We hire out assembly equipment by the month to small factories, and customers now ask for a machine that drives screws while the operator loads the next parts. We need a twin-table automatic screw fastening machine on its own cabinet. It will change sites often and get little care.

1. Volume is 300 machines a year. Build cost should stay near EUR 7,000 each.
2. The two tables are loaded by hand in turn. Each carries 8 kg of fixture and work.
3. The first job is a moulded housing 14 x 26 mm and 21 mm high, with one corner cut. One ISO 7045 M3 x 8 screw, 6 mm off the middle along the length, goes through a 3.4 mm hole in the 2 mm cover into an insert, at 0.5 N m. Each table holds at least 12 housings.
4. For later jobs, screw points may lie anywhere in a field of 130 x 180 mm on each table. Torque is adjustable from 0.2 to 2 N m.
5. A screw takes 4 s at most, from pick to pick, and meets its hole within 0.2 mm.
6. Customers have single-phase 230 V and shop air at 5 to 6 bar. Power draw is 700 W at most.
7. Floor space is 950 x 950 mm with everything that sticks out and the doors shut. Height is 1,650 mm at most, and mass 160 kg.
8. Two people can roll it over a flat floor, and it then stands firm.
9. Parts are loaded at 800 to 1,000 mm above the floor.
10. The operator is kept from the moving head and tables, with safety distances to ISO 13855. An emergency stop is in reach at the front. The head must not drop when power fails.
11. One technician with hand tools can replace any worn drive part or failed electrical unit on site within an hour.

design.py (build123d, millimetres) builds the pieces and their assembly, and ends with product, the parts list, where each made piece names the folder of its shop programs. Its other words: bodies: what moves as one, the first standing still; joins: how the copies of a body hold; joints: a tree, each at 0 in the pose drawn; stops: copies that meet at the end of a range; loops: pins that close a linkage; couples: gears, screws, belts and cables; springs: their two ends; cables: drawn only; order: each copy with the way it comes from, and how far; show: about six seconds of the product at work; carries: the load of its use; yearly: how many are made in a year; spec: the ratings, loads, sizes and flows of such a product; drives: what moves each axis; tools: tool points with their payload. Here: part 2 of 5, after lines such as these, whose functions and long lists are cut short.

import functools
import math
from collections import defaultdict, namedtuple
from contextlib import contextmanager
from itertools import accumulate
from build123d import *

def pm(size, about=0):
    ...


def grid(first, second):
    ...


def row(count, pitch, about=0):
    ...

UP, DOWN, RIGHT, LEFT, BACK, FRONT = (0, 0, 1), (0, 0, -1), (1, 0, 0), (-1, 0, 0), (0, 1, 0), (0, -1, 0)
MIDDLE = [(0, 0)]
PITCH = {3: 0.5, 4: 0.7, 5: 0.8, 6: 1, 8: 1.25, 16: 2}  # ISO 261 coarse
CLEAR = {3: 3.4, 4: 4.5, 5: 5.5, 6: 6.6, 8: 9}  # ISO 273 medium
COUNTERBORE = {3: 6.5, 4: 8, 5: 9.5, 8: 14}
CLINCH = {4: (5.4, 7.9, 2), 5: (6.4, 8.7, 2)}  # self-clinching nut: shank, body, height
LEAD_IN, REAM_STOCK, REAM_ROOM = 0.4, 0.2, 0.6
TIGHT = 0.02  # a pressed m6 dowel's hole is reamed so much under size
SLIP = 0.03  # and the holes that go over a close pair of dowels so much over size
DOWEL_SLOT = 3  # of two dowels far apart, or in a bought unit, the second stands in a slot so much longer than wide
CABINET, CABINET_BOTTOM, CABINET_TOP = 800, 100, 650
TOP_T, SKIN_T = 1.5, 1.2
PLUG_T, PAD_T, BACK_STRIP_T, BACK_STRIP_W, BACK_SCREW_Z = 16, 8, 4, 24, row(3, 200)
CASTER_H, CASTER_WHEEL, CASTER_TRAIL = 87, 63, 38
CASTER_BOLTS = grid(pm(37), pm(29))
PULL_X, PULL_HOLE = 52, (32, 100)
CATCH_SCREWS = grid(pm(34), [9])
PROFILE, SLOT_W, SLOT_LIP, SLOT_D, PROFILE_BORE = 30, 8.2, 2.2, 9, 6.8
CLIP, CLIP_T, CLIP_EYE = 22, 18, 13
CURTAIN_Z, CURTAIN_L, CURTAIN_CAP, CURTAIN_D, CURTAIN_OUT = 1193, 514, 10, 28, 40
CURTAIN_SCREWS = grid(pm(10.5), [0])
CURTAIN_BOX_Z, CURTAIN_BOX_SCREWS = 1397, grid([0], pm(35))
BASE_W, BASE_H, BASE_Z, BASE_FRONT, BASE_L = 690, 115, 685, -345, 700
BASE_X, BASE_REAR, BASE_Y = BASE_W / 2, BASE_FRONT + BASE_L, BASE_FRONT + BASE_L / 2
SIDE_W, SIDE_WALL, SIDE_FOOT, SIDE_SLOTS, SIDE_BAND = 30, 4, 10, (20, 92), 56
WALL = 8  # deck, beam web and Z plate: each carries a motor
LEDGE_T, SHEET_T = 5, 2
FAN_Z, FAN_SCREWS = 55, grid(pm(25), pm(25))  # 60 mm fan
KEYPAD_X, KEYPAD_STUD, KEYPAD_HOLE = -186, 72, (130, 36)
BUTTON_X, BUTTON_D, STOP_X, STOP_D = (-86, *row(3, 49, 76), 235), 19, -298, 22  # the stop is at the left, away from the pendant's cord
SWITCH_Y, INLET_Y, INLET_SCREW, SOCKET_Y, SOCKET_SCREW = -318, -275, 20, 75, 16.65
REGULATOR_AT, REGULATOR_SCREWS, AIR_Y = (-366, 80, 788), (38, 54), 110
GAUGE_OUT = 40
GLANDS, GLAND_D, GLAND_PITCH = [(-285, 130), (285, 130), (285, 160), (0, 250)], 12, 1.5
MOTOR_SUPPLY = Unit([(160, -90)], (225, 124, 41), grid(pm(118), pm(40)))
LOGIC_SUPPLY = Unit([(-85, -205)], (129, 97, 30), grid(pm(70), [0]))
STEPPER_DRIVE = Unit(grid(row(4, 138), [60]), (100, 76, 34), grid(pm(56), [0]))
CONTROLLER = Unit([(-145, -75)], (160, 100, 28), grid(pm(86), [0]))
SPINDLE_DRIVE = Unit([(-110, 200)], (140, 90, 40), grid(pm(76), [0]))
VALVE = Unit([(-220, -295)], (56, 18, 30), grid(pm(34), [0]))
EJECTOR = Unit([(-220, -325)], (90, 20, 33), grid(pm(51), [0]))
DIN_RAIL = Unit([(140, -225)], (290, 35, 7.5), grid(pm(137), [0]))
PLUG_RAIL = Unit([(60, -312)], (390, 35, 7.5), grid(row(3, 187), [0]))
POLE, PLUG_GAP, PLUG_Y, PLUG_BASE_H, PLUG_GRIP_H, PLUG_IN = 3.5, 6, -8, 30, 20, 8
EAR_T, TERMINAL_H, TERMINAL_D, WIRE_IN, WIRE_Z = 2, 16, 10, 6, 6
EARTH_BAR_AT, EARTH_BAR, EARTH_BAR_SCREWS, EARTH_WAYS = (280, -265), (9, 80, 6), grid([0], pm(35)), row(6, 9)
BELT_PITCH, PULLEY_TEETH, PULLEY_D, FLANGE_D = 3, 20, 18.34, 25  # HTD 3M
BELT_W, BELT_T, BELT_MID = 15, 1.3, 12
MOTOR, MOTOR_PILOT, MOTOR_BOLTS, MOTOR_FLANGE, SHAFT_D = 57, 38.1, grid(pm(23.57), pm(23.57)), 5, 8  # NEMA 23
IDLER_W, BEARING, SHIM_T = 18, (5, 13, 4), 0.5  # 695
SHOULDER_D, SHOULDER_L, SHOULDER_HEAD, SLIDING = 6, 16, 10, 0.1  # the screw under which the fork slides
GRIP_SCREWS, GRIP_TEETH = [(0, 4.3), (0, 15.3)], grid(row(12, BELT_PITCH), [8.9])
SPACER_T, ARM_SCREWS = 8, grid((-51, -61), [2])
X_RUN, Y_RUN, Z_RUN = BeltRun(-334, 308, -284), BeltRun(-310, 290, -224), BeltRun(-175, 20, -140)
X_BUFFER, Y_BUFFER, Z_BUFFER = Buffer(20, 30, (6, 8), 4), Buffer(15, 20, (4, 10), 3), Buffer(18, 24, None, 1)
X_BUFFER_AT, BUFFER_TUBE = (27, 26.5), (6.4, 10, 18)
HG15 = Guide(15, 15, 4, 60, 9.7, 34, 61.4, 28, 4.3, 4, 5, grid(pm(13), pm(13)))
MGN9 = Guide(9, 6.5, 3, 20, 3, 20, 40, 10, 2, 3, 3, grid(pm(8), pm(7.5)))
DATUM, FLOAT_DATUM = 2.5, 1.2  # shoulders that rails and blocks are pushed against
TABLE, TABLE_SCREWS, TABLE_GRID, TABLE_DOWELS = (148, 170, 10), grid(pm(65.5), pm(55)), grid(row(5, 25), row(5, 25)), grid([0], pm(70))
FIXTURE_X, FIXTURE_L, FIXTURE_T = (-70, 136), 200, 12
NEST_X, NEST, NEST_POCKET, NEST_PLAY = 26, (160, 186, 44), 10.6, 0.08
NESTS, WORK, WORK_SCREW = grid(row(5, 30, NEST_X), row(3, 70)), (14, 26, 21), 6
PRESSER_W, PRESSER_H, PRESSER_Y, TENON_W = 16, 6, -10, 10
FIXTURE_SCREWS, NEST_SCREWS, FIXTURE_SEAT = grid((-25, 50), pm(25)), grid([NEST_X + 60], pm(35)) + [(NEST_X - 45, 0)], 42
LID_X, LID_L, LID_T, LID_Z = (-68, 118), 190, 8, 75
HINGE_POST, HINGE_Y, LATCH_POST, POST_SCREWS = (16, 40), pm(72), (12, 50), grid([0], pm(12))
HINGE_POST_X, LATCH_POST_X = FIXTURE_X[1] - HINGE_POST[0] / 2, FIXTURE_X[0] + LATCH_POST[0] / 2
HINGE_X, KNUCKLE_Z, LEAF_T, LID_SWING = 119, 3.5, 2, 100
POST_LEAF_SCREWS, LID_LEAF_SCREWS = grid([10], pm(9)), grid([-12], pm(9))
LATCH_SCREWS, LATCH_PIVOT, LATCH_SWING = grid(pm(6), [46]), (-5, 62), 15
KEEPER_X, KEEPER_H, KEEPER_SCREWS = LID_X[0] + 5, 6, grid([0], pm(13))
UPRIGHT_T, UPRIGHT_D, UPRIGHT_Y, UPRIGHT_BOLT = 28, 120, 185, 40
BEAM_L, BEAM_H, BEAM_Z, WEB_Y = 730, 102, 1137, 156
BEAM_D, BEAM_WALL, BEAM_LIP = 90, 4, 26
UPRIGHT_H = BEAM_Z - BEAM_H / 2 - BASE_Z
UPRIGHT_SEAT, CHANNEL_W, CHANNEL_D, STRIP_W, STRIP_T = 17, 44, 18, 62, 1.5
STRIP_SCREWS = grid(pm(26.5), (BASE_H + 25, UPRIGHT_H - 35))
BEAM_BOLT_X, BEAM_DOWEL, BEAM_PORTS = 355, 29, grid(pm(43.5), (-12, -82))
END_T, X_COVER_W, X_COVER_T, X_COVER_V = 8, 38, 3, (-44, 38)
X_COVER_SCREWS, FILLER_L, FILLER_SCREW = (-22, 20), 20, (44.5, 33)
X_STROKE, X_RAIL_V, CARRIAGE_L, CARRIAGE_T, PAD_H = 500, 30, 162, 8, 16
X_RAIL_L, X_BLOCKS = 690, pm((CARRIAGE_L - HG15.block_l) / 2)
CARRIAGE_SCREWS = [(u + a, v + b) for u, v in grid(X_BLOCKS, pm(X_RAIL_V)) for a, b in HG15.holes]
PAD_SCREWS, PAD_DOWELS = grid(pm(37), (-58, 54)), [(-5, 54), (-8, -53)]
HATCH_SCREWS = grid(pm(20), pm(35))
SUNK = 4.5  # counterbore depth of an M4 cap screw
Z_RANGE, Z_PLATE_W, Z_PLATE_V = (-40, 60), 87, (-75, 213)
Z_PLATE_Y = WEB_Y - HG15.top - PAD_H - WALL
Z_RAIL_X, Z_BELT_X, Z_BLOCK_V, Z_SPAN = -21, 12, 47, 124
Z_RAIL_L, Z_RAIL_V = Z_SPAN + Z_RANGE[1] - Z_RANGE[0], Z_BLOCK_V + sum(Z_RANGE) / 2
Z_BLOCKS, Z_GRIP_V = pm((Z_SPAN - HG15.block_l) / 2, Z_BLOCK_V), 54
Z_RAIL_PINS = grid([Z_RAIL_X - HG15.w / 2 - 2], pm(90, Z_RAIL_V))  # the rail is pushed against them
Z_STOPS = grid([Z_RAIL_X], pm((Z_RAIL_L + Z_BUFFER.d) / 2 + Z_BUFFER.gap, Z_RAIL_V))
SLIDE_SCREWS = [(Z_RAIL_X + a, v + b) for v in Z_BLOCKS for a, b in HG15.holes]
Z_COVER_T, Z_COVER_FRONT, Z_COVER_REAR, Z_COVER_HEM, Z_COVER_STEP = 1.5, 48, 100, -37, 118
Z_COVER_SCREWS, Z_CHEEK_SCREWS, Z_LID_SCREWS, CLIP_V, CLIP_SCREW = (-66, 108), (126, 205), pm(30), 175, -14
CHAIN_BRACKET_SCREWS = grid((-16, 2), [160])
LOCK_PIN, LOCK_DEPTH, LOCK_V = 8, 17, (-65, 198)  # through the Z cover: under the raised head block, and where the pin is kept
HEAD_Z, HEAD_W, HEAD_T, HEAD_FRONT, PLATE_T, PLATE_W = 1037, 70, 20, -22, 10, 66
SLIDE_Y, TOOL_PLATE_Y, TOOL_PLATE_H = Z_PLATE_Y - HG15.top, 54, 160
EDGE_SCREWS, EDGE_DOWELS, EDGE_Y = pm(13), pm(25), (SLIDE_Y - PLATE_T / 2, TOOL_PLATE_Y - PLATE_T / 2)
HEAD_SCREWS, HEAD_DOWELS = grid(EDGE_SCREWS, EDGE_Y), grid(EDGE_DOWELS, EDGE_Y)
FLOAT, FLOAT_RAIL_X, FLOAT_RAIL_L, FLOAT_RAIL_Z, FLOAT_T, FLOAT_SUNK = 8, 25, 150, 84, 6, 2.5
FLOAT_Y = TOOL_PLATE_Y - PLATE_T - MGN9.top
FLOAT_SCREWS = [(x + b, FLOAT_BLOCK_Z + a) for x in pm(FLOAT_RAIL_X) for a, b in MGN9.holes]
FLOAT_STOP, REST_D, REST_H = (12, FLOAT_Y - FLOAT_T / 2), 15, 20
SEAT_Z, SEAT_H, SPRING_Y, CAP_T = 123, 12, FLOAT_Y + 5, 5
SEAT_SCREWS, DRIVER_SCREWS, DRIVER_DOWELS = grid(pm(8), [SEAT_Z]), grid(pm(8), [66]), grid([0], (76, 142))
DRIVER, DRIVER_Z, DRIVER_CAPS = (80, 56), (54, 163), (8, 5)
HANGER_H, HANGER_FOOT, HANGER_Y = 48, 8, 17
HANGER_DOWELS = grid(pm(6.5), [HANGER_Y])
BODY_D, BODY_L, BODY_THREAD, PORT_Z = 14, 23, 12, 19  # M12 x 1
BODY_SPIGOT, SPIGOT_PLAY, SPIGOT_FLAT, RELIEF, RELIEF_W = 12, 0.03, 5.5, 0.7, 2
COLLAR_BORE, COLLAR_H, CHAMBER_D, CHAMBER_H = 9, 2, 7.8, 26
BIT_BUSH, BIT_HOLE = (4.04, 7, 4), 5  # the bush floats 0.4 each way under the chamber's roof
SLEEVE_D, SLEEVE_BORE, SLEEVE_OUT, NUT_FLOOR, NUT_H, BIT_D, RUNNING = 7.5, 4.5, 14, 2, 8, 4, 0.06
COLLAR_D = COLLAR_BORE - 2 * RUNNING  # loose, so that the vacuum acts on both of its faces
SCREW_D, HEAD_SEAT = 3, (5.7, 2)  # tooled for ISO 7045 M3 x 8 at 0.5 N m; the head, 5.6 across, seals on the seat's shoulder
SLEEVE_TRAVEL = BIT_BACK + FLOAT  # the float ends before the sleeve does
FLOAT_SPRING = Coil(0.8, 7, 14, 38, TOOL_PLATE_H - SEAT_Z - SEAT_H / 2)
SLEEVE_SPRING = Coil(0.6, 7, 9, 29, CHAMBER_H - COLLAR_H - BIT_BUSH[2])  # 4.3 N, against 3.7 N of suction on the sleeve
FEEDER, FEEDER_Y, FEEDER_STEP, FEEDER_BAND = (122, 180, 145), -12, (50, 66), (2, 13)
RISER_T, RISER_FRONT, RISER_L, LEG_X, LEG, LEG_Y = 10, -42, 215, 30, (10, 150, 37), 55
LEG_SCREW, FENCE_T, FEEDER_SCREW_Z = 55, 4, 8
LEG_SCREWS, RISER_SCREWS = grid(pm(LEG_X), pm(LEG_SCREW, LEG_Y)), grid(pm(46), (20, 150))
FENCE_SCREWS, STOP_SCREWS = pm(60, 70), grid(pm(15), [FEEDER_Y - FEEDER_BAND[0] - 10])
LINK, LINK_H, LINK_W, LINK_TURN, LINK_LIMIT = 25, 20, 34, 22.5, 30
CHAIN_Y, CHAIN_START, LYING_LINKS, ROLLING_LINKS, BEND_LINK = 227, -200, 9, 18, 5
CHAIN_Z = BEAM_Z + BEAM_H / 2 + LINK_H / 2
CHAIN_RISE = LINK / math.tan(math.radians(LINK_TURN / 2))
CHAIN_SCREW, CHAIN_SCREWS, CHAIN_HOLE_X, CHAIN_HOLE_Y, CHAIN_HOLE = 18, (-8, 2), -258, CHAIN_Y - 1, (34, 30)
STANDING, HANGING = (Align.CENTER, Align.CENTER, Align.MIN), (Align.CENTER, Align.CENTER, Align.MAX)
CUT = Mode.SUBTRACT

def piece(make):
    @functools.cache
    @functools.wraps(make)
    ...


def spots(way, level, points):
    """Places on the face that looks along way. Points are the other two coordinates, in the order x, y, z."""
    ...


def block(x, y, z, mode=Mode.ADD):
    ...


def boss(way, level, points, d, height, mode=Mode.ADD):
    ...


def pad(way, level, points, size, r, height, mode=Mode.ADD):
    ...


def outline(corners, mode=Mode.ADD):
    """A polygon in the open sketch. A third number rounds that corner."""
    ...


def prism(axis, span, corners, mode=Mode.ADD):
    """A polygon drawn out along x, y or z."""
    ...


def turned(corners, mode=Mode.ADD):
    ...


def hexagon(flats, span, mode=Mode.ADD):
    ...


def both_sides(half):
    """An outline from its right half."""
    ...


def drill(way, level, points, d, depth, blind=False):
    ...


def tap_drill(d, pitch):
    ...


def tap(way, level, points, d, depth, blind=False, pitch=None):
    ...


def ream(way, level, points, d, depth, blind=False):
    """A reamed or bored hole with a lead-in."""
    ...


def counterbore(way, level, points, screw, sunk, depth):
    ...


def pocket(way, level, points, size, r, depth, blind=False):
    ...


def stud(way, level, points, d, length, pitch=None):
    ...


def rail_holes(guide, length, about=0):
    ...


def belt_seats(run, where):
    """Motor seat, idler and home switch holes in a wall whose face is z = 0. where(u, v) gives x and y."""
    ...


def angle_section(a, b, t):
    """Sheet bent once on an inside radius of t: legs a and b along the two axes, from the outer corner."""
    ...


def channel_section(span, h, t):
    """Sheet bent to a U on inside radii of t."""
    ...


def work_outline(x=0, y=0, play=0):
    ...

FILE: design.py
@piece
def make_nest():
    h = NEST[2]
    with BuildPart() as p:
        pad(UP, 0, [(NEST_X, 0)], NEST[:2], 4, h)
        for x, y in NESTS:
            prism("z", (h - NEST_POCKET, h), work_outline(x, y, NEST_PLAY), CUT)
        counterbore(UP, h, FIXTURE_SCREWS, 5, FIXTURE_T + h - FIXTURE_SEAT, h)
        tap(DOWN, 0, NEST_SCREWS, 4, 14, blind=True)
        ream(DOWN, 0, TABLE_DOWELS, 6, 11, blind=True)  # the table's dowels reach through the plate
    return p.part


@piece
def make_hinge_post():
    h = LID_Z + LID_T - FIXTURE_T
    with BuildPart() as p:
        Box(*HINGE_POST, h, align=STANDING)
        tap(DOWN, 0, POST_SCREWS, 4, 14, blind=True)
        tap(UP, h, [(HINGE_X + x - HINGE_POST_X, y) for x, y in POST_LEAF_SCREWS], 3, 9, blind=True)
    return p.part


@piece
def make_latch_post():
    with BuildPart() as p:
        Box(*LATCH_POST, LID_Z - FIXTURE_T, align=STANDING)
        tap(DOWN, 0, POST_SCREWS, 4, 14, blind=True)
        tap(LEFT, -LATCH_POST[0] / 2, [(y, z - FIXTURE_T) for y, z in LATCH_SCREWS], 3, LATCH_POST[0])
    return p.part


@piece
def make_fixture_lid():
    with BuildPart() as p:
        pad(UP, 0, [(sum(LID_X) / 2, 0)], (LID_X[1] - LID_X[0], LID_L), 3, LID_T)
        drill(UP, LID_T, [(x, y + WORK_SCREW) for x, y in NESTS], BODY_D + 2, LID_T)  # the nozzle passes
        pocket(UP, LID_T, [(x, y + PRESSER_Y) for x, y in NESTS], (TENON_W + 0.2, LID_T + 0.4), 0.4, LID_T)
        tap(UP, LID_T, [(KEEPER_X + x, y) for x, y in KEEPER_SCREWS], 3, LID_T)
        tap(UP, LID_T, [(HINGE_X + a, y + b) for y in HINGE_Y for a, b in LID_LEAF_SCREWS], 3, LID_T)
    return p.part


@piece
def make_presser():
    """Stands on edge, with its tenon in a slot of the lid; y = 0 is the lid's underside."""
    with BuildPart() as p:
        prism("z", (0, LID_T), both_sides([(PRESSER_W / 2, -PRESSER_H, 1), (PRESSER_W / 2, 0), (TENON_W / 2, 0), (TENON_W / 2, LID_T, 1)]))
    return p.part


# Bridge

@piece
def make_upright():
    """Lies with its inner face up at z = 0; x runs from its foot to the beam."""
    flat = lambda points: [(h, y) for y, h in points]
    with BuildPart() as p:
        block((0, UPRIGHT_H), pm(UPRIGHT_D / 2), (-UPRIGHT_T, 0))
        for start, w, depth in ((SIDE_BAND - 16, CHANNEL_W, CHANNEL_D), (BASE_H - 8, STRIP_W + 0.6, STRIP_T)):
            prism("z", (-depth, 0), [(start, -w / 2, 7), (UPRIGHT_H, -w / 2), (UPRIGHT_H, w / 2), (start, w / 2, 7)], CUT)
        tap(UP, -STRIP_T, flat(STRIP_SCREWS), 3, 8, blind=True)
        counterbore(DOWN, -UPRIGHT_T, grid(SIDE_SLOTS, pm(UPRIGHT_BOLT)), 8, UPRIGHT_T - UPRIGHT_SEAT, UPRIGHT_T)
        ream(DOWN, -UPRIGHT_T, grid([SIDE_BAND], pm(UPRIGHT_BOLT)), 6 - TIGHT, UPRIGHT_T)
        tap(RIGHT, UPRIGHT_H, grid(pm(UPRIGHT_BOLT), [BASE_X - BEAM_BOLT_X]), 8, 20, blind=True)
        ream(RIGHT, UPRIGHT_H, grid(pm(BEAM_DOWEL), [BASE_X - BEAM_BOLT_X]), 4 - TIGHT, 14, blind=True)  # the rear one takes a dowel, on either side
    return p.part


@piece
def make_upright_cover():
    with BuildPart() as p:
        pad(UP, 0, [((BASE_H + UPRIGHT_H) / 2, 0)], (UPRIGHT_H - BASE_H - 1, STRIP_W), 1, STRIP_T)
        drill(UP, STRIP_T, [(h, y) for y, h in STRIP_SCREWS], CLEAR[3], STRIP_T)
    return p.part


@piece
def make_beam():
    """The rails' face is z = 0 and looks up; y is the machine's height."""
    edge, room = BEAM_H / 2, BEAM_H / 2 - BEAM_WALL
    bolts = grid(pm(BEAM_BOLT_X), pm(UPRIGHT_BOLT, WEB_Y - UPRIGHT_Y))
    with BuildPart() as p:
        with BuildSketch(Plane.YZ):
            outline(both_sides([(edge, -BEAM_D, 2), (edge, BEAM_LIP, 1), (room + 1, BEAM_LIP, 1), (room + 1, 0)]))
            outline(both_sides([(room, BEAM_WALL - BEAM_D), (room, -WALL)]), CUT)
            with Locations(*grid(pm(X_RAIL_V + (HG15.w + DATUM) / 2), [DATUM / 2])):
                Rectangle(DATUM, DATUM)
            with Locations(*BEAM_PORTS):
                RectangleRounded(10, 10, 1)
                Circle(tap_drill(5, PITCH[5]) / 2, mode=CUT)
        extrude(amount=BEAM_L / 2, both=True)
        belt_seats(X_RUN, lambda u, v: (u, v))
        tap(UP, 0, grid(rail_holes(HG15, X_RAIL_L), pm(X_RAIL_V)), 4, WALL)
        pocket(DOWN, -BEAM_D, [(X_RUN.motor - 6, 0)], (MOTOR + 15, MOTOR + 3), 4.5, BEAM_WALL)  # the motor goes in here
        tap(DOWN, -BEAM_D, [(X_RUN.motor + u, v) for u, v in HATCH_SCREWS], 3, BEAM_WALL)
        drill(FRONT, -edge, bolts, CLEAR[8], BEAM_WALL)
        left, right = grid(pm(BEAM_BOLT_X), [WEB_Y - UPRIGHT_Y - BEAM_DOWEL])
        ream(FRONT, -edge, [left], 4, BEAM_WALL)
        pocket(FRONT, -edge, [right], (4 + DOWEL_SLOT, 4 + TIGHT), 1.9, BEAM_WALL)  # a slot for the second dowel
        pocket(FRONT, -edge, [(-BEAM_BOLT_X - 2, WEB_Y - UPRIGHT_Y - 7)], (30, 36), 4.5, BEAM_WALL)  # cables from the upright
        drill(BACK, edge, bolts, COUNTERBORE[8], BEAM_WALL)
        pocket(BACK, edge, [(CHAIN_HOLE_X, WEB_Y - CHAIN_HOLE_Y)], CHAIN_HOLE, 4.5, 13)  # cables to the chain
        tap(BACK, edge, [(CHAIN_START - CHAIN_SCREW, WEB_Y - CHAIN_Y - y) for y in CHAIN_SCREWS], 4, BEAM_WALL)
        for way in (LEFT, RIGHT):
            tap(way, way[0] * BEAM_L / 2, BEAM_PORTS, 5, 11, blind=True)
    return p.part


@piece
def make_beam_end():
    """x is the machine's height, y points to the front."""
    edge, front = BEAM_H / 2, X_COVER_W + X_COVER_T
    with BuildPart() as p:
        prism("z", (0, END_T), [(-edge, -BEAM_D, 2), (edge, -BEAM_D, 2), (edge, front, 1), (X_COVER_V[1] + 0.3, front), (X_COVER_V[1] + 0.3, X_COVER_W), (-edge, X_COVER_W, 1)])
        drill(UP, END_T, BEAM_PORTS, CLEAR[5], END_T)
        drill(UP, END_T, [FILLER_SCREW, (0, BELT_MID)], CLEAR[4], END_T)  # a key reaches the belt's tension screw through the second
        tap(BACK, X_COVER_W, grid(X_COVER_SCREWS, [END_T / 2]), 4, 9, blind=True)
        tap(UP, END_T, [X_BUFFER_AT], X_BUFFER.stud[0], END_T)
    return p.part


@piece
def make_slot_filler():
    with BuildPart() as p:
        Box(12, 14, FILLER_L, align=STANDING)
        tap(DOWN, 0, MIDDLE, 4, 10, blind=True)
    return p.part


@piece
def make_beam_cover():
    low, high = X_COVER_V
    with BuildPart() as p:
        with BuildSketch(Plane.YZ):
            outline([(low, 0), (high, 0), (high, 1.6), (high - 8, X_COVER_T), (low + 2, X_COVER_T), (low, 1.6)])
            with Locations(*grid(row(5, 5, -1), [X_COVER_T + 0.5])):
                Circle(1.2, mode=CUT)
        extrude(amount=BEAM_L / 2 + END_T, both=True)
        drill(UP, X_COVER_T, grid(pm((BEAM_L + END_T) / 2), X_COVER_SCREWS), CLEAR[4], X_COVER_T)
    return p.part


@piece
def make_motor_hatch():
    with BuildPart() as p:
        pad(UP, 0, MIDDLE, (72, 82), 3, STRIP_T)
        drill(UP, STRIP_T, HATCH_SCREWS, CLEAR[3], STRIP_T)
        pocket(UP, STRIP_T, grid([0], row(5, 10)), (44, 4), 1.9, STRIP_T)
    return p.part


@piece
def make_x_carriage():
    wing, tongue, edge = CARRIAGE_L / 2, Z_PLATE_W / 2, BEAM_H / 2 - 1
    with BuildPart() as p:
        prism("z", (0, PAD_H), both_sides([(tongue, -68), (tongue, -edge, 7), (wing, -edge, 2), (wing, edge, 2), (tongue, edge, 7), (tongue, 64)]))
        block(pm(wing), pm(edge - 1.5), (CARRIAGE_T, PAD_H), CUT)  # the beam's cover passes between the two pads
        for s in pm(1):
            block((s * tongue, s * wing), pm(70), (CARRIAGE_T, PAD_H), CUT)
        counterbore(UP, CARRIAGE_T, CARRIAGE_SCREWS + ARM_SCREWS, 4, SUNK, CARRIAGE_T)
        tap(UP, PAD_H, PAD_SCREWS, 5, PAD_H)
        ream(UP, PAD_H, PAD_DOWELS, 4 - TIGHT, PAD_H)
    return p.part


# Z unit

@piece
def make_z_plate():
    with BuildPart() as p:
        block(pm(Z_PLATE_W / 2), Z_PLATE_V, (-WALL, 0))
        belt_seats(Z_RUN, lambda u, v: (Z_BELT_X + v, -u))
        tap(UP, 0, grid([Z_RAIL_X], rail_holes(HG15, Z_RAIL_L, Z_RAIL_V)), 4, WALL)
        tap(UP, 0, Z_STOPS, 6, WALL)
        ream(UP, 0, Z_RAIL_PINS, 4 - TIGHT, WALL)
        drill(UP, 0, PAD_SCREWS, CLEAR[5], WALL)
        ream(UP, 0, PAD_DOWELS, 4 + SLIP, WALL)
        for way in (LEFT, RIGHT):
            tap(way, way[0] * Z_PLATE_W / 2, grid((*Z_COVER_SCREWS, *Z_CHEEK_SCREWS, CLIP_V + CLIP_SCREW), [-WALL / 2]), 3, 6, blind=True)
        for way, edge in zip((FRONT, BACK), Z_PLATE_V):
            tap(way, edge, grid(Z_LID_SCREWS, [-WALL / 2]), 3, 7, blind=True)
    return p.part


@piece
def make_z_slide():
    foot, wide = HEAD_Z - BEAM_Z, 39
    low, top = pm(Z_SPAN / 2, Z_BLOCK_V)
    with BuildPart() as p:
        prism("z", (0, PLATE_T), both_sides([(PLATE_W / 2, foot), (PLATE_W / 2, low - 12, 10), (wide, low), (wide, top, 3)]))
        drill(UP, PLATE_T, SLIDE_SCREWS + [(Z_BELT_X + v, Z_GRIP_V - u) for u, v in GRIP_SCREWS], CLEAR[4], PLATE_T)
        tap(FRONT, foot, grid(EDGE_SCREWS, [PLATE_T / 2]), 5, 13, blind=True)
        ream(FRONT, foot, grid(EDGE_DOWELS, [PLATE_T / 2]), 4 + SLIP, 8, blind=True)
    return p.part


@piece
def make_z_cover():
    """Its front is z = 0; the sides reach back over the Z plate's edges."""
    side, relief = Z_PLATE_W / 2 + Z_COVER_T, 6 * Z_COVER_T
    low, top, deep, shallow = Z_PLATE_V[0] - 2, Z_PLATE_V[1], Z_COVER_FRONT + WALL, Z_COVER_FRONT - 2.5
    with BuildPart() as p:
        prism("y", (low, top), channel_section(pm(side), -deep, Z_COVER_T))
        prism("x", pm(side), [(Z_COVER_HEM, 0), (top, 0), (top, -shallow, 1), (Z_COVER_STEP - 0.5, -shallow, 1), (Z_COVER_STEP - 0.5, -deep, 1), (low, -deep, 2), (low, -relief, 2), (Z_COVER_HEM, -relief, 1)], Mode.INTERSECT)
        for way in (LEFT, RIGHT):
            drill(way, way[0] * side, grid(Z_COVER_SCREWS, [-Z_COVER_FRONT - WALL / 2]), CLEAR[3], Z_COVER_T)
            drill(way, way[0] * side, grid(LOCK_V, [-LOCK_DEPTH]), LOCK_PIN + 0.4, Z_COVER_T)
    return p.part


@piece
def make_z_cheek():
    """Beside the Z motor; x runs to the rear from the Z plate's face."""
    with BuildPart() as p:
        pad(UP, 0, [(Z_COVER_REAR / 2 - 1, (Z_COVER_STEP + Z_PLATE_V[1]) / 2)], (Z_COVER_REAR + 2, Z_PLATE_V[1] - Z_COVER_STEP), 2.5, Z_COVER_T)
        drill(UP, Z_COVER_T, grid([WALL / 2], (*Z_CHEEK_SCREWS, CLIP_V + CLIP_SCREW)), CLEAR[3], Z_COVER_T)
        pocket(UP, Z_COVER_T, grid([Z_COVER_REAR - 30], row(4, 14, -Z_RUN.motor)), (36, 6), 2.9, Z_COVER_T)
    return p.part


@piece
def make_z_guard():
    """Shuts the housing under the idler; y runs to the rear from the Z plate's face."""
    depth = HG15.top - 4 + WALL
    with BuildPart() as p:
        pad(UP, 0, [(0, WALL - depth / 2)], (Z_PLATE_W - 1, depth), 2, SHEET_T)
        drill(UP, SHEET_T, grid(Z_LID_SCREWS, [WALL / 2]), CLEAR[3], SHEET_T)
        drill(UP, SHEET_T, [(Z_BELT_X, -BELT_MID)], CLEAR[4], SHEET_T)  # a key reaches the tension screw
    return p.part


@piece
def make_z_lid():
    """Top and back of the Z housing, from their outer corner."""
    with BuildPart() as p:
        prism("x", pm(Z_PLATE_W / 2 + Z_COVER_T), angle_section(-Z_COVER_FRONT - Z_COVER_REAR - SHEET_T, Z_COVER_STEP - Z_PLATE_V[1] - SHEET_T, SHEET_T))
        drill(UP, 0, grid(Z_LID_SCREWS, [WALL / 2 - Z_COVER_REAR - SHEET_T]), CLEAR[3], SHEET_T)
        drill(BACK, 0, [(x, v - Z_PLATE_V[1] - SHEET_T) for x, v in CHAIN_BRACKET_SCREWS], CLINCH[4][0], SHEET_T)
    return p.part


LID_REAR = Z_PLATE_Y + Z_COVER_REAR + SHEET_T
SHELF_Z = CHAIN_Z + CHAIN_RISE - LINK_H / 2


@piece
def make_chain_bracket():
    with BuildPart() as p:
        prism("x", (-25, 10), angle_section(40, -26, SHEET_T))
        drill(BACK, SHEET_T, [(x, BEAM_Z + v - SHELF_Z) for x, v in CHAIN_BRACKET_SCREWS], CLEAR[4], SHEET_T)
        drill(UP, 0, [(-CHAIN_SCREW, CHAIN_Y - LID_REAR + y) for y in CHAIN_SCREWS], CLINCH[4][0], SHEET_T)
    return p.part


# Head

@piece
def make_head_block():
    side = HEAD_W / 2
    with BuildPart() as p:
        prism("z", (-HEAD_T, 0), both_sides([(side - 4, HEAD_FRONT), (side, HEAD_FRONT + 4), (side, SLIDE_Y + 2)]))
        counterbore(DOWN, -HEAD_T, HEAD_SCREWS, 5, 6, HEAD_T)
        drill(DOWN, -HEAD_T, MIDDLE, 9, HEAD_T)
        drill(DOWN, -HEAD_T, [(0, HANGER_Y)], CLEAR[5], HEAD_T)
        ream(DOWN, -HEAD_T, HANGER_DOWELS, 3 - TIGHT, HEAD_T)
        ream(DOWN, -HEAD_T, HEAD_DOWELS, 4 - TIGHT, HEAD_T)
        tap(UP, 0, [FLOAT_STOP], 4, 12, blind=True)
    return p.part


@piece
def make_tool_plate():
    with BuildPart() as p:
        block(pm(PLATE_W / 2), (0, TOOL_PLATE_H), (0, PLATE_T))
        for x in pm(FLOAT_RAIL_X - MGN9.w / 2 - 2):
            block(pm(2, x), (0, TOOL_PLATE_H), (PLATE_T, PLATE_T + FLOAT_DATUM))
        drill(UP, PLATE_T, SEAT_SCREWS + DRIVER_SCREWS, COUNTERBORE[4], PLATE_T)  # the screwdriver's screws go in through these
        ream(FRONT, 0, grid(EDGE_DOWELS, [PLATE_T / 2]), 4 + SLIP, 8, blind=True)
        tap(UP, PLATE_T, grid(pm(FLOAT_RAIL_X), rail_holes(MGN9, FLOAT_RAIL_L, FLOAT_RAIL_Z)), 3, PLATE_T)
        tap(FRONT, 0, grid(EDGE_SCREWS, [PLATE_T / 2]), 5, 13, blind=True)
        tap(BACK, TOOL_PLATE_H, grid(EDGE_SCREWS, [PLATE_T / 2]), 4, 9, blind=True)
    return p.part


@piece
def make_float_plate():
    side, shoulder = FLOAT_RAIL_X + 12.5, DRIVER_Z[0] - DRIVER_CAPS[0]
    with BuildPart() as p:
        prism("z", (-FLOAT_DATUM, FLOAT_T), both_sides([(19, REST_H), (19, shoulder, 7), (side, shoulder, 2), (side, TOOL_PLATE_H - FLOAT, 2)]))
        block((-FLOAT_RAIL_X - MGN9.block_w / 2, side), (0, TOOL_PLATE_H), (-FLOAT_DATUM, 0), CUT)  # leaves a shoulder for the left block
        counterbore(UP, FLOAT_T, FLOAT_SCREWS, 3, FLOAT_SUNK, FLOAT_T)
        ream(DOWN, 0, DRIVER_DOWELS, 4 - TIGHT, FLOAT_T)
        drill(UP, FLOAT_T, SEAT_SCREWS + DRIVER_SCREWS, CLEAR[4], FLOAT_T)
    return p.part


@piece
def make_spring_seat():
    with BuildPart() as p:
        Box(28, SEAT_H, MGN9.top - 1, align=STANDING)
        counterbore(UP, MGN9.top - 1, [(x, 0) for x, _ in SEAT_SCREWS], 4, SUNK, MGN9.top - 1)
        ream(BACK, SEAT_H / 2, [(0, SPRING_Y - FLOAT_Y)], 4 - TIGHT, SEAT_H)
    return p.part


@piece
def make_spring_cap():
    with BuildPart() as p:
        pad(UP, 0, [(0, -9.75)], (PLATE_W, 19.5), 2, CAP_T)
        drill(UP, CAP_T, grid(EDGE_SCREWS, [-PLATE_T / 2]) + [(0, SPRING_Y - TOOL_PLATE_Y)], CLEAR[4], CAP_T)
    return p.part


def coil(spring):
    Cylinder(spring.outer / 2, spring.fitted, align=STANDING)
    Cylinder(spring.outer / 2 - spring.wire, spring.fitted, align=STANDING, mode=CUT)


@piece
def make_float_spring():
    with BuildPart() as p:
        coil(FLOAT_SPRING)
    return p.part


@piece
def make_sleeve_spring():
    with BuildPart() as p:
        coil(SLEEVE_SPRING)
    return p.part


@piece
def make_nozzle_hanger():
    front, rear = pm(5, HANGER_Y)
    with BuildPart() as p:
        prism("x", pm(9.5), [(-9, 0), (rear, 0), (rear, HANGER_H), (front, HANGER_H), (front, HANGER_FOOT, 4.5), (-9, HANGER_FOOT)])
        tap(UP, HANGER_H, [(0, HANGER_Y)], 5, 12, blind=True)
        ream(UP, HANGER_H, HANGER_DOWELS, 3 + SLIP, 7, blind=True)
        drill(BACK, rear, [(0, HANGER_FOOT / 2)], CLEAR[4], 7, blind=True)
        tap(BACK, rear - 7, [(0, HANGER_FOOT / 2)], 4, rear - 7 - SPIGOT_FLAT)
        ream(DOWN, 0, MIDDLE, BODY_SPIGOT, HANGER_FOOT)
    return p.part


def vacuum_body_outside():
    """Radius and height: the cap nut's thread with its relief, the barrel and the spigot."""
    low, barrel, high, top = BODY_THREAD / 2, BODY_D / 2, (BODY_SPIGOT - SPIGOT_PLAY) / 2, BODY_L + HANGER_FOOT
    return [(low - RELIEF, 0), (low, RELIEF), (low, NUT_H - RELIEF_W), (low - RELIEF, NUT_H - RELIEF_W), (low - RELIEF, NUT_H), (barrel, NUT_H), (barrel, BODY_L),
            (high, BODY_L), (high, top - LEAD_IN), (high - LEAD_IN, top)]


@piece
def make_vacuum_body():
    top, step = BODY_L + HANGER_FOOT, COLLAR_H + SLEEVE_TRAVEL
    with BuildPart() as p:
        turned(vacuum_body_outside() + [(BIT_HOLE / 2, top), (BIT_HOLE / 2, CHAMBER_H), (CHAMBER_D / 2, CHAMBER_H), (CHAMBER_D / 2, step), (COLLAR_BORE / 2, step), (COLLAR_BORE / 2, 0)])
        block(pm(BODY_D / 2), (SPIGOT_FLAT, BODY_D / 2), (BODY_L + 1, top), CUT)  # the set screw on this flat turns the port to the left
        tap(LEFT, -BODY_D / 2, [(0, PORT_Z)], 3, 4)  # M3 port of the hose's elbow
    return p.part


def head_seat():
    """Radius and height in the sleeve's mouth: the lead-in, and the bore that squares the screw's head."""
    r, lead = HEAD_SEAT[0] / 2, 0.3
    return [(r + lead, -SLEEVE_OUT), (r, lead - SLEEVE_OUT), (r, HEAD_SEAT[1] - SLEEVE_OUT)]


@piece
def make_suction_sleeve():
    tube, collar, bore = (SLEEVE_D - RUNNING) / 2, COLLAR_D / 2, SLEEVE_BORE / 2
    with BuildPart() as p:
        turned(head_seat() + [(bore, HEAD_SEAT[1] - SLEEVE_OUT), (bore, COLLAR_H), (collar, COLLAR_H), (collar, 0), (tube, 0), (tube, -SLEEVE_OUT)])
    return p.part


@piece
def make_cap_nut():
    outer, thread = BODY_D / 2, BODY_THREAD / 2
    with BuildPart() as p:
        turned([(SLEEVE_D / 2, -NUT_FLOOR), (outer, -NUT_FLOOR), (outer, NUT_H), (thread, NUT_H), (thread, 0), (SLEEVE_D / 2, 0)])
    return p.part


# Feeder riser

@piece
def make_riser_foot():
    with BuildPart() as p:
        pad(UP, 0, [(0, RISER_FRONT + RISER_L / 2)], (FEEDER[0] - 10, RISER_L), 2, RISER_T)
        drill(UP, RISER_T, RISER_SCREWS, CLEAR[5], RISER_T)
        tap(UP, RISER_T, LEG_SCREWS, 5, RISER_T)
    return p.part


@piece
def make_riser_leg():
    with BuildPart() as p:
        Box(*LEG, align=STANDING)
        drill(UP, LEG[2], grid([0], pm(LEG_SCREW)), CLEAR[5], LEG[2])
        tap(FRONT, -LEG[1] / 2, [(0, 22)], 5, 8, blind=True)
    return p.part


@piece
def make_riser_top():
    with BuildPart() as p:
        pad(UP, 0, [(0, RISER_FRONT + RISER_L / 2)], (FEEDER[0], RISER_L), 2, RISER_T)
        counterbore(UP, RISER_T, LEG_SCREWS, 5, 6, RISER_T)
        tap(UP, RISER_T, STOP_SCREWS, 4, RISER_T)
        for way in (LEFT, RIGHT):
            tap(way, way[0] * FEEDER[0] / 2, grid(FENCE_SCREWS, [RISER_T / 2]), 4, 9, blind=True)
    return p.part


@piece
def make_feeder_fence():
    """Ties the feeder's side to the riser; x runs to the rear, y up from the riser's top."""
    with BuildPart() as p:
        pad(UP, 0, [(FEEDER_Y + 80, 2)], (170, 24), 2, FENCE_T)
        drill(UP, FENCE_T, grid(FENCE_SCREWS, (-RISER_T / 2, FEEDER_SCREW_Z)), CLEAR[4], FENCE_T)
    return p.part


@piece
def make_feeder_stop():
    with BuildPart() as p:
        Box(48, 20, RISER_T, align=STANDING)
        drill(UP, RISER_T, [(x, 0) for x, _ in STOP_SCREWS], CLEAR[4], RISER_T)
    return p.part


# Bought fasteners

CAP_HEAD = {3: (5.5, 2.5), 4: (7, 3), 5: (8.5, 4), 6: (10, 5), 8: (13, 6)}  # ISO 4762: head, key
BUTTON_HEAD = {3: (5.7, 2), 4: (7.6, 2.5), 5: (9.5, 3), 8: (14, 5)}  # ISO 7380: head, key


def shank(d, length):
    lead = min(0.12 * d, 0.6)
    return [(0, -length), (d / 2 - lead, -length), (d / 2, lead - length), (d / 2, 0)]


@piece
def make_cap_screw(d, length):
    head, key = CAP_HEAD[d]
    with BuildPart() as p:
        turned(shank(d, length) + [(head / 2, 0), (head / 2, 0.9 * d), (0.45 * head, d), (0, d)])
        hexagon(key, (0.45 * d, d), CUT)
    return p.part


@piece
def make_button_screw(d, length):
    (head, key), h = BUTTON_HEAD[d], 0.55 * d
    with BuildPart() as p:
        turned(shank(d, length) + [(head / 2, 0), (head / 2, 0.15 * h), (0.4 * head, 0.6 * h), (0.22 * head, h), (0, h)])
        hexagon(key, (0.4 * h, h), CUT)
    return p.part


@piece
def make_hex_bolt(length):
    with BuildPart() as p:
        turned(shank(8, length) + MIDDLE)
        hexagon(13, (0, 5.3))
    return p.part


@piece
def make_tapping_screw():
    with BuildPart() as p:
        turned([(0, -9.5), (0.3, -9.5), (1.45, -7.2), (1.45, 0), (2.75, 0), (2.75, 1.4), (1.8, 2.4), (0, 2.4)])
        for a, b in ((1.4, 0.3), (0.3, 1.4)):
            block(pm(a), pm(b), (1.1, 2.4), CUT)
    return p.part


@piece
def make_set_screw(d, length):
    with BuildPart() as p:
        turned(shank(d, length) + MIDDLE)
        hexagon(d / 2, (-1.5, 0), CUT)
    return p.part


@piece
def make_shoulder_screw():
    """The shoulder stands on z = 0."""
    with BuildPart() as p:
        boss(UP, 0, MIDDLE, SHOULDER_D, SHOULDER_L)
        boss(UP, SHOULDER_L, MIDDLE, SHOULDER_HEAD, 4.5)
        hexagon(3, (SHOULDER_L + 2, SHOULDER_L + 4.5), CUT)
        stud(DOWN, 0, MIDDLE, 5, 9.5)
    return p.part


@piece
def make_nut(d, flats, h):
    with BuildPart() as p:
        hexagon(flats, (0, h))
        boss(UP, 0, MIDDLE, d, h, CUT)
    return p.part


@piece
def make_ring(bore, d, h):
    with BuildPart() as p:
        boss(UP, 0, MIDDLE, d, h)
        boss(UP, 0, MIDDLE, bore, h, CUT)
    return p.part


@piece
def make_dowel(d, length):
    with BuildPart() as p:
        Cylinder(d / 2, length, align=STANDING)
        chamfer(p.edges().filter_by(GeomType.CIRCLE), d / 10)
    return p.part


@piece
def make_clinch_nut(d):
    neck, body, h = CLINCH[d]
    with BuildPart() as p:
        turned([(d / 2, -0.9), (neck / 2, -0.9), (neck / 2, 0), (body / 2, 0), (body / 2, h), (d / 2, h)])
    return p.part


@piece
def make_slot_nut(d, length, *holes):
    """For slot 8; z = 0 is the profile's face."""
    with BuildPart() as p:
        prism("x", pm(length / 2), both_sides([(3.9, -0.6), (3.9, -SLOT_LIP), (7.8, -SLOT_LIP), (7.8, -5), (4.8, -8)]))
        tap(UP, -0.6, grid(holes, [0]), d, 7.4)
    return p.part


@piece
def make_plug(bore, wall):
    """A hole plug, or with a bore a grommet, that snaps into a hole of 14."""
    with BuildPart() as p:
        turned([(bore / 2, 0), (6, 0), (6, -wall - 2), (6.7, -wall - 2), (7.4, -wall), (7, -wall), (7, 0), (8.5, 0), (8, 1.2), (bore / 2, 1.2)])
    return p.part


@piece
def make_cable_gland():
    with BuildPart() as p:
        hexagon(15, (0, 3.5))
        turned([(0, 3.5), (6, 3.5), (6, 5.5), (8.4, 5.5), (8.4, 16), (6, 22), (0, 22)])
        boss(DOWN, 0, MIDDLE, GLAND_D, 8)
        boss(UP, -8, MIDDLE, 6, 30, CUT)
    return p.part


@piece
def make_edge_strip(window):
    """Lines a window in a 4 mm wall."""
    w, h = window
    with BuildPart() as p:
        pad(UP, 0, MIDDLE, (w + 4, h + 4), 6.5, 1)
        pad(DOWN, 0, MIDDLE, (w - 0.2, h - 0.2), 4.5, 4)
        pad(DOWN, 1, MIDDLE, (w - 2, h - 2), 3.5, 5, CUT)
    return p.part


@piece
def make_wire_grommet():
    with BuildPart() as p:
        turned([(1.5, -7.5), (3.1, -7.5), (3.5, -6), (3.5, 0), (4.5, 0), (4.5, 1.5), (1.5, 1.5)])
    return p.part


# Bought cabinet and guard fittings

@piece
def make_foot_pad():
    with BuildPart() as p:
        turned([(0, 0), (40, 0, 2), (40, 14, 4), (18, 32), (0, 32)])
    return p.part


@piece
def make_foot_stem():
    with BuildPart() as p:
        turned([(0, 32), (17, 32), (15, 36), (8, 36), (8, 60), (0, 60)])
        hexagon(21, (36, 47))
        hexagon(24, (50, 60))
        stud(UP, 60, MIDDLE, 16, 70)
    return p.part


CASTER_AXLE = (CASTER_TRAIL, CASTER_WHEEL / 2 - CASTER_H)

@piece
def make_caster_top():
    with BuildPart() as p:
        pad(DOWN, 0, MIDDLE, (94, 78), 8, 3)
        boss(DOWN, -3, MIDDLE, 56, 9)
        turned([(0, -12), (6, -12), (6, -17), (9, -17), (8, -19), (0, -19)])
        drill(UP, 0, CASTER_BOLTS, CLEAR[8], 3)
    return p.part


@piece
def make_caster_fork(braked):
    x, z = CASTER_AXLE
    with BuildPart() as p:
        prism("y", pm(17), [(-24, -14), (24, -14), (x + 12, z + 12, 10), (x + 12, z - 10, 8), (x - 10, z - 10, 8)])
        block((-30, 60), pm(14), (-17, -CASTER_H), CUT)
        boss(DOWN, -12, MIDDLE, 60, 5)
        boss(DOWN, -12, MIDDLE, 12, 5, CUT)
        boss(BACK, -23, [CASTER_AXLE], 8, 46)
        for way in (FRONT, BACK):
            boss(way, 17 * way[1], [CASTER_AXLE], 17, 1)
            with BuildSketch(*spots(way, 17 * way[1], [CASTER_AXLE])):
                RegularPolygon(6.5, 6, major_radius=False)
            extrude(amount=5)
        if braked:
            for way in (FRONT, BACK):
                boss(way, 17 * way[1], [(24, -24)], 8, 1.5)  # the pedal's rivet
            prism("y", pm(16), [(22, -19), (70, -22), (92, -17), (92, -20), (70, -25), (22, -22)])
    return p.part


@piece
def make_caster_wheel():
    with BuildPart() as p:
        half = [(4, 14), (10, 14), (11, 11), (23, 11), (24, 12.5), (CASTER_WHEEL / 2, 12, 5)]
        turned(half + [(r, -z, *corner) for r, z, *corner in reversed(half)])
    return p.part


@piece
def make_door_pivot():
    with BuildPart() as p:
        hexagon(8, (0, 6))
        stud(DOWN, 0, MIDDLE, 6, PAD_T)
        boss(DOWN, -PAD_T, MIDDLE, 4.85, 9)
    return p.part


@piece
def make_door_catch():
    with BuildPart() as p:
        block(pm(40), (4, 16), (0, EAR_T))
        block(pm(27), (4, 16), (0, 19))
        pad(FRONT, 4, grid(pm(16.5), [13]), (18, 9), 1, 4)  # the two magnets' poles
        drill(UP, EAR_T, CATCH_SCREWS, 3.2, EAR_T)
    return p.part


@piece
def make_door_pull():
    w, h = PULL_HOLE[0] - 0.2, PULL_HOLE[1] - 0.2
    with BuildPart() as p:
        pad(DOWN, 0, MIDDLE, (42, 112), 2, 2)
        pad(DOWN, 0, grid([0], pm(52)), (42, 8), 2, 3.5)
        pad(UP, 0, MIDDLE, (w, h), 1.5, 14)
        for s in pm(1):
            prism("y", pm(20), [(s * (w / 2 - 0.5), SKIN_T), (s * (w / 2 + 0.5), SKIN_T), (s * (w / 2 - 0.5), 7)])
        pad(UP, 0, MIDDLE, (w - 2.4, h - 5), 1, 12.8, CUT)
        pad(DOWN, 0, [(4, 0)], (w - 10.4, h - 5), 1, 2, CUT)
    return p.part


@piece
def make_post_cap():
    with BuildPart() as p:
        pad(UP, 0, MIDDLE, (PROFILE, PROFILE), 2, 4)
        boss(DOWN, 0, MIDDLE, PROFILE_BORE + 0.18, 9)
    return p.part


@piece
def make_panel_clip():
    """Stands on the profile's face; x runs along the slot."""
    with BuildPart() as p:
        pad(BACK, -CLIP_T / 2, [(0, CLIP / 2)], (CLIP, CLIP), 2, CLIP_T)
        boss(DOWN, 0, MIDDLE, 7.4, SLOT_LIP)
        block(pm(3.8), pm(7), (-SLOT_LIP, -4.6))
        tap(BACK, CLIP_T / 2, [(0, CLIP_EYE)], 5, CLIP_T)
    return p.part


@piece
def make_curtain_bar():
    half = CURTAIN_L / 2 - CURTAIN_CAP
    with BuildPart() as p:
        pad(UP, -half, MIDDLE, (PROFILE, CURTAIN_D), 4, 2 * half)
        pad(UP, -half, MIDDLE, (PROFILE - 8, CURTAIN_D - 5), 2, 2 * half, CUT)
        block((PROFILE / 2 - 2, PROFILE / 2), pm(7), pm(half), CUT)
        for x, y in grid(pm(9), pm(CURTAIN_D / 2)):
            block(pm(0.5, x), pm(0.5, y), pm(half), CUT)
    return p.part


@piece
def make_curtain_lens():
    with BuildPart() as p:
        block((PROFILE / 2 - 2, PROFILE / 2), pm(7), pm(CURTAIN_L / 2 - CURTAIN_CAP))
    return p.part


@piece
def make_curtain_cap(with_plug):
    with BuildPart() as p:
        pad(DOWN, 0, MIDDLE, (PROFILE + 1, CURTAIN_D + 1), 3, CURTAIN_CAP)
        tap(UP, 0, CURTAIN_SCREWS, 3, 7, blind=True)
        if with_plug:
            turned([(0, 0), (5, 0), (5, 10), (5.7, 10), (5.7, 28), (3.5, 40), (0, 40)])
    return p.part


@piece
def make_curtain_box():
    with BuildPart() as p:
        pad(UP, 0, MIDDLE, (PROFILE, 86), 3, 16)
        counterbore(UP, 16, CURTAIN_BOX_SCREWS, 5, 14, 16)
    return p.part


# Bought controls and electrics

@piece
def make_rubber_mount():
    h = BASE_Z - CABINET_TOP
    with BuildPart() as p:
        Cylinder(15, h, align=HANGING)
        stud(UP, 0, MIDDLE, 8, SIDE_FOOT)
        tap(DOWN, -h, MIDDLE, 8, 12, blind=True)
    return p.part


KEYPAD_T = 3


@piece
def make_keypad():
    with BuildPart() as p:
        pad(UP, 0, MIDDLE, (153, 46), 4, KEYPAD_T + 1)
        pad(UP, KEYPAD_T, MIDDLE, (147, 42), 3, 1, CUT)
        pad(DOWN, 0, MIDDLE, (KEYPAD_HOLE[0] - 1, KEYPAD_HOLE[1] - 1), 4, 16)
        stud(DOWN, 0, grid(pm(KEYPAD_STUD), [0]), 3, 8)
    return p.part


@piece
def make_keypad_keys():
    """One key mat: its web lies in the bezel, under the keys' tops."""
    keys = grid([-57], (13, 0)) + grid(row(4, 16.5, -32.25), [-13]) + grid(row(4, 16.5, 33), (13, 0)) + grid((16, 51), [-13])
    with BuildPart() as p:
        pad(UP, KEYPAD_T, keys, (13, 9), 2, 1.4)
        for x, y in (((-57, 51), pm(0.4, -13)), ((8, 58), pm(0.4)), ((8, 58), pm(0.4, 13)), (pm(0.4, -57), pm(13)), (pm(0.5, 33), pm(17))):
            block(x, y, (KEYPAD_T, KEYPAD_T + 0.3))
    return p.part


@piece
def make_display(w, h):
    with BuildPart() as p:
        Box(w, h, 0.6, align=STANDING)
    return p.part


@piece
def make_push_button():
    with BuildPart() as p:
        turned([(0, 0), (11, 0), (11, 0.8), (9, 2), (7.6, 2), (7.6, 1), (7, 1), (7, 2.4), (0, 2.4)])
        stud(DOWN, 0, MIDDLE, BUTTON_D, 14, pitch=1)
        boss(DOWN, -14, MIDDLE, 15, 14)
    return p.part


@piece
def make_button_nut():
    with BuildPart() as p:
        hexagon(22, (-3, 0))
        tap(UP, 0, MIDDLE, BUTTON_D, 3, pitch=1)
    return p.part


@piece
def make_stop_head():
    with BuildPart() as p:
        turned([(0, 14), (19, 14), (20, 22, 2), (11, 27), (10, 25.5), (0, 25.5)])
    return p.part


@piece
def make_stop_collar():
    with BuildPart() as p:
        turned([(0, 0), (15, 0), (15, 9), (12, 14), (0, 14)])
        stud(DOWN, 0, MIDDLE, STOP_D, 14, pitch=1)
    return p.part


@piece
def make_stop_contacts():
    with BuildPart() as p:
        Cylinder(14.5, 14, align=HANGING)
        pad(DOWN, -14, MIDDLE, (30, 24), 3, 24)
        tap(UP, 0, MIDDLE, STOP_D, 12, pitch=1)
    return p.part


@piece
def make_mains_switch():
    """x runs along the base's side."""
    with BuildPart() as p:
        pad(UP, 0, MIDDLE, (25, 33), 2, 2)
        prism("x", pm(9), [(-12, 2), (12, 2), (12, 8), (0, 4), (-12, 3)])
        pad(DOWN, 0, MIDDLE, (21.8, 29.8), 2.5, 22)
        for s in pm(1):
            prism("x", pm(6), [(s * 14.5, -SIDE_WALL), (s * 15.6, -SIDE_WALL), (s * 14.5, -12)])
    return p.part


def panel_socket(body, mouth, screw, depth):
    pad(UP, 0, MIDDLE, (2 * screw + 9, body[1] + 3), 3, EAR_T)
    pad(DOWN, 0, MIDDLE, body, 3, depth)
    drill(UP, EAR_T, grid(pm(screw), [0]), CLEAR[3], EAR_T)
    pad(UP, EAR_T, MIDDLE, (mouth[0] - 3, mouth[1] - 3), 2, -10, CUT)


INLET, SOCKET = (27.4, 19.4), (26.4, 10.4)


@piece
def make_mains_inlet():
    with BuildPart() as p:
        panel_socket((27.2, 30.7), INLET, INLET_SCREW, 26)
        pad(UP, EAR_T, [(0, -13.2)], (24, 5.4), 1, 1.5)  # fuse drawer
    return p.part


@piece
def make_pendant_socket():
    with BuildPart() as p:
        panel_socket(SOCKET, SOCKET, SOCKET_SCREW, 14)
    return p.part


@piece
def make_wall_plug():
    with BuildPart() as p:  # GB 1002, three flat pins
        turned([(0, 0), (4.5, 0), (7, 14), (0, 14)])
        pad(UP, 14, MIDDLE, (34, 30), 8, 22)
        with Locations((0, 0, 36)), PolarLocations(8, 3, 90):
            Box(6.3, 1.5, 18, align=STANDING)
    return p.part


def boot_grooves(heights, root):
    """The grooves that let a plug's boot bend."""
    for z in heights:
        turned([(root, z), (root + 5, z), (root + 5, z + 1.5), (root, z + 1.5)], CUT)


@piece
def make_ferrite():
    with BuildPart() as p:
        turned([(3, -15), (7.5, -15, 3), (7.5, 15, 3), (3, 15)])
    return p.part


@piece
def make_mains_plug():
    with BuildPart() as p:
        pad(DOWN, 0, MIDDLE, (INLET[0] - 3, INLET[1] - 3), 2, 10)
        pad(UP, 0, MIDDLE, INLET, 3, 22)
        turned([(0, 22), (7, 22), (4.5, 38), (0, 38)])
        boot_grooves(row(3, 4, 29), 4.2)
    return p.part


@piece
def make_socket_plug():
    with BuildPart() as p:
        pad(DOWN, 0, MIDDLE, (SOCKET[0] - 3, SOCKET[1] - 3), 2, 10)
        pad(UP, 0, MIDDLE, (SOCKET[0], 16), 3, 17)
    return p.part


PENDANT_T, PENDANT_L = 28, 228


@piece
def make_pendant():
    with BuildPart() as p:
        prism("z", (0, PENDANT_T), both_sides([(48, 0, 10), (50, 108, 30), (69, 135, 12), (69, PENDANT_L, 12)]))
        fillet(p.edges().group_by(Axis.Z)[-1], 4)
        pad(FRONT, 0, [(-14, 13)], (33, 15), 3, 22)
        boss(FRONT, -22, [(-14, 13)], 10, 12)
        boss(FRONT, -22, grid(pm(12.5, -14), [13]), 5, 8)
        pad(FRONT, 0, [(21, 16)], (26, 5), 1, -6, CUT)
        boss(UP, PENDANT_T, [(42, 132)], 10, 1)
        boss(UP, 6, grid(pm(50.5), row(8, 8, 55)), 4.5, 16, CUT)  # grip flutes
    return p.part


@piece
def make_pendant_keys():
    with BuildPart() as p:
        pad(UP, PENDANT_T, [(0, 60)], (72, 92), 2, 0.3)
        pad(UP, PENDANT_T, grid(row(5, 14), row(7, 13, 60)), (12, 10), 1, 1)
        pad(UP, PENDANT_T, [(0, 110.5)], (12, 10), 1, 1)
    return p.part


def control_unit(unit, fins=0):
    """A case on a base with two ears, and a strip of terminals along its front."""
    length, w, h = unit.size
    block(pm(max(x for x, _ in unit.holes) + 5), pm(w / 2), (0, EAR_T))
    block(pm(length / 2), (TERMINAL_D - w / 2, w / 2), (0, h))
    block(pm(length / 2 - 6), (-w / 2, 0), (0, TERMINAL_H))
    boss(FRONT, -w / 2, grid(row(8, (length - 24) / 8), [WIRE_Z]), 4, -WIRE_IN, CUT)
    for y in row(fins, 8, 8):
        block(pm(length / 2 - 8), pm(2, y), (h - 4, h), CUT)
    drill(UP, EAR_T, unit.holes, CLEAR[4], EAR_T)


@piece
def make_motor_supply():
    with BuildPart() as p:
        control_unit(MOTOR_SUPPLY, 9)
    return p.part


@piece
def make_logic_supply():
    with BuildPart() as p:
        control_unit(LOGIC_SUPPLY, 7)
    return p.part


@piece
def make_stepper_drive():
    with BuildPart() as p:
        control_unit(STEPPER_DRIVE, 6)
    return p.part


@piece
def make_motion_controller():
    with BuildPart() as p:
        control_unit(CONTROLLER)
    return p.part


@piece
def make_spindle_drive():
    with BuildPart() as p:
        control_unit(SPINDLE_DRIVE, 5)
    return p.part


def air_unit(unit):
    length, w, h = unit.size
    block(pm(unit.holes[1][0] + 5), pm(w / 2), (0, EAR_T))
    pad(UP, 0, MIDDLE, (length, w), 2, h - 8)
    boss(UP, 0, grid(row(3, length / 3), [0]), 11, h)
    drill(UP, EAR_T, unit.holes, CLEAR[4], EAR_T)


@piece
def make_valve():
    with BuildPart() as p:
        air_unit(VALVE)
    return p.part


@piece
def make_ejector():
    with BuildPart() as p:
        air_unit(EJECTOR)
    return p.part


@piece
def make_din_rail(plugs):
    rail = PLUG_RAIL if plugs else DIN_RAIL
    length, w, h = rail.size
    with BuildPart() as p:  # EN 60715, 35 x 7.5
        prism("x", pm(length / 2), both_sides([(13.5, 0), (13.5, h - 1), (w / 2, h - 1), (w / 2, h), (12.5, h), (12.5, 1)]))
        drill(UP, 1, rail.holes, CLEAR[4], 1)
    return p.part


RAIL_UNIT_SHOULDER = 35


def rail_case(width, half):
    """A case that clips on a DIN rail, from the right half of its outline."""
    _, w, h = DIN_RAIL.size
    prism("x", pm(width / 2), both_sides([(w / 2, h), (w / 2, h - 1), (15.5, h - 1), (15.5, 4), (half[0][0], 4), *half]))


@piece
def make_rail_unit(width, height):
    with BuildPart() as p:
        rail_case(width, [(41, RAIL_UNIT_SHOULDER), (22, RAIL_UNIT_SHOULDER), (22, height)])
    return p.part


def plug_nose(poles, mode):
    """One corner is cut off, as a key."""
    x, (front, rear) = poles * POLE / 2 - 1, pm(5, PLUG_Y)
    prism("z", (PLUG_BASE_H - PLUG_IN, PLUG_BASE_H), [(-x, front), (x, front), (x, rear - 3), (x - 3, rear), (-x, rear)], mode)


@piece
def make_tray_socket(poles):
    with BuildPart() as p:
        rail_case(poles * POLE, [(25, PLUG_BASE_H)])
        plug_nose(poles, CUT)
    return p.part


@piece
def make_tray_plug(poles):
    with BuildPart() as p:
        pad(UP, PLUG_BASE_H, [(0, PLUG_Y)], (poles * POLE, 16), 1.5, PLUG_GRIP_H)
        plug_nose(poles, Mode.ADD)
    return p.part


@piece
def make_earth_bar():
    with BuildPart() as p:
        Box(*EARTH_BAR, align=HANGING)
        drill(UP, 0, EARTH_BAR_SCREWS, CLEAR[4], EARTH_BAR[2])
        boss(LEFT, 0, grid(EARTH_WAYS, [-EARTH_BAR[2] / 2]), 5, 7)
    return p.part


@piece
def make_fan():
    with BuildPart() as p:
        pad(UP, 0, MIDDLE, (60, 60), 4, 15)
        boss(UP, 0, MIDDLE, 57, 15, CUT)
        boss(UP, 1, MIDDLE, 26, 13)
        with Locations((0, 0, 7.5)), PolarLocations(20.5, 7):
            Box(17, 12, 1, rotation=(40, 0, 0))
        tap(DOWN, 0, FAN_SCREWS, 4, 15)
    return p.part


@piece
def make_regulator():
    x, y, z = REGULATOR_AT
    wall, band = -BASE_X - x, BASE_Z + SIDE_BAND - z
    with BuildPart() as p:
        pad(UP, -18, MIDDLE, (38, 40), 4, 36)
        turned([(0, -88), (4, -88), (4, -78), (15, -74, 4), (15, -18), (0, -18)])
        block((18, wall), pm(18), pm(10))
        block((wall - EAR_T, wall), (REGULATOR_SCREWS[0] - y - 6, 18), (band - 8, 10))
        drill(LEFT, wall - EAR_T, [(s - y, band) for s in REGULATOR_SCREWS], CLEAR[4], EAR_T)
        boss(BACK, -36, MIDDLE, 13, 72)
        boss(LEFT, 0, [(-29, 0)], 11, 34)
        boss(DOWN, 0, [(0, AIR_Y - y)], 11, 14)
        boss(LEFT, 0, MIDDLE, 14, GAUGE_OUT)
        tap(LEFT, -GAUGE_OUT, MIDDLE, 10, 9, pitch=1)
        stud(UP, 18, MIDDLE, 20, 22, pitch=1)
    return p.part


@piece
def make_regulator_knob():
    with BuildPart() as p:
        turned([(0, 0), (14, 0), (12.5, 30, 3), (0, 30)])
        tap(DOWN, 0, MIDDLE, 20, 12, pitch=1)
    return p.part


@piece
def make_pressure_gauge():
    with BuildPart() as p:
        turned([(0, 0), (20, 0, 3), (20, 16), (21, 16), (21, 24, 1), (18, 24), (18, 22), (0, 22)])
        stud(DOWN, 0, MIDDLE, 10, 7, pitch=1)
    return p.part


# Bought drive parts

ROTOR_D, SHAFT_L, SHAFT_FLAT = 32, 21, 3.5


@piece
def make_stepper(length, brake):
    """The flange's face is z = 0."""
    with BuildPart() as p:
        pad(DOWN, 0, MIDDLE, (MOTOR, MOTOR), 4, length)
        pad(DOWN, -MOTOR_FLANGE, grid(pm(MOTOR / 2), pm(MOTOR / 2)), (20, 20), 4.8, length, CUT)
        boss(UP, 0, MIDDLE, MOTOR_PILOT, 1.6)
        if brake:
            boss(DOWN, -length, MIDDLE, 54, brake)
        drill(UP, 0, MOTOR_BOLTS, CLEAR[4], MOTOR_FLANGE)
        boss(DOWN, -11, MIDDLE, ROTOR_D + 0.6, length - 22, CUT)
        boss(DOWN, 2, MIDDLE, SHAFT_D + 0.1, length - 1, CUT)
    return p.part


@piece
def make_stepper_rotor(length):
    with BuildPart() as p:
        boss(DOWN, SHAFT_L, MIDDLE, SHAFT_D, SHAFT_L + length - 4)
        boss(DOWN, -11.2, MIDDLE, ROTOR_D, length - 22.4)
        block((SHAFT_FLAT, SHAFT_D), pm(SHAFT_D), (4, SHAFT_L), CUT)
    return p.part


HUB_Z = -12.5


@piece
def make_pulley():
    tread, flange, end = PULLEY_D / 2, FLANGE_D / 2, IDLER_W / 2
    with BuildPart() as p:
        turned([(SHAFT_D / 2, -16), (8, -16), (8, -end), (flange, -end), (flange, 1 - end), (tread, 1 - end), (tread, end - 1), (flange, end - 1), (flange, end), (SHAFT_D / 2, end)])
        with PolarLocations(tread - 0.25, PULLEY_TEETH):
            Cylinder(0.95, IDLER_W - 2, mode=CUT)
        for way in (RIGHT, BACK):
            tap(way, 8, [(0, HUB_Z)], 4, 4.6)
    return p.part
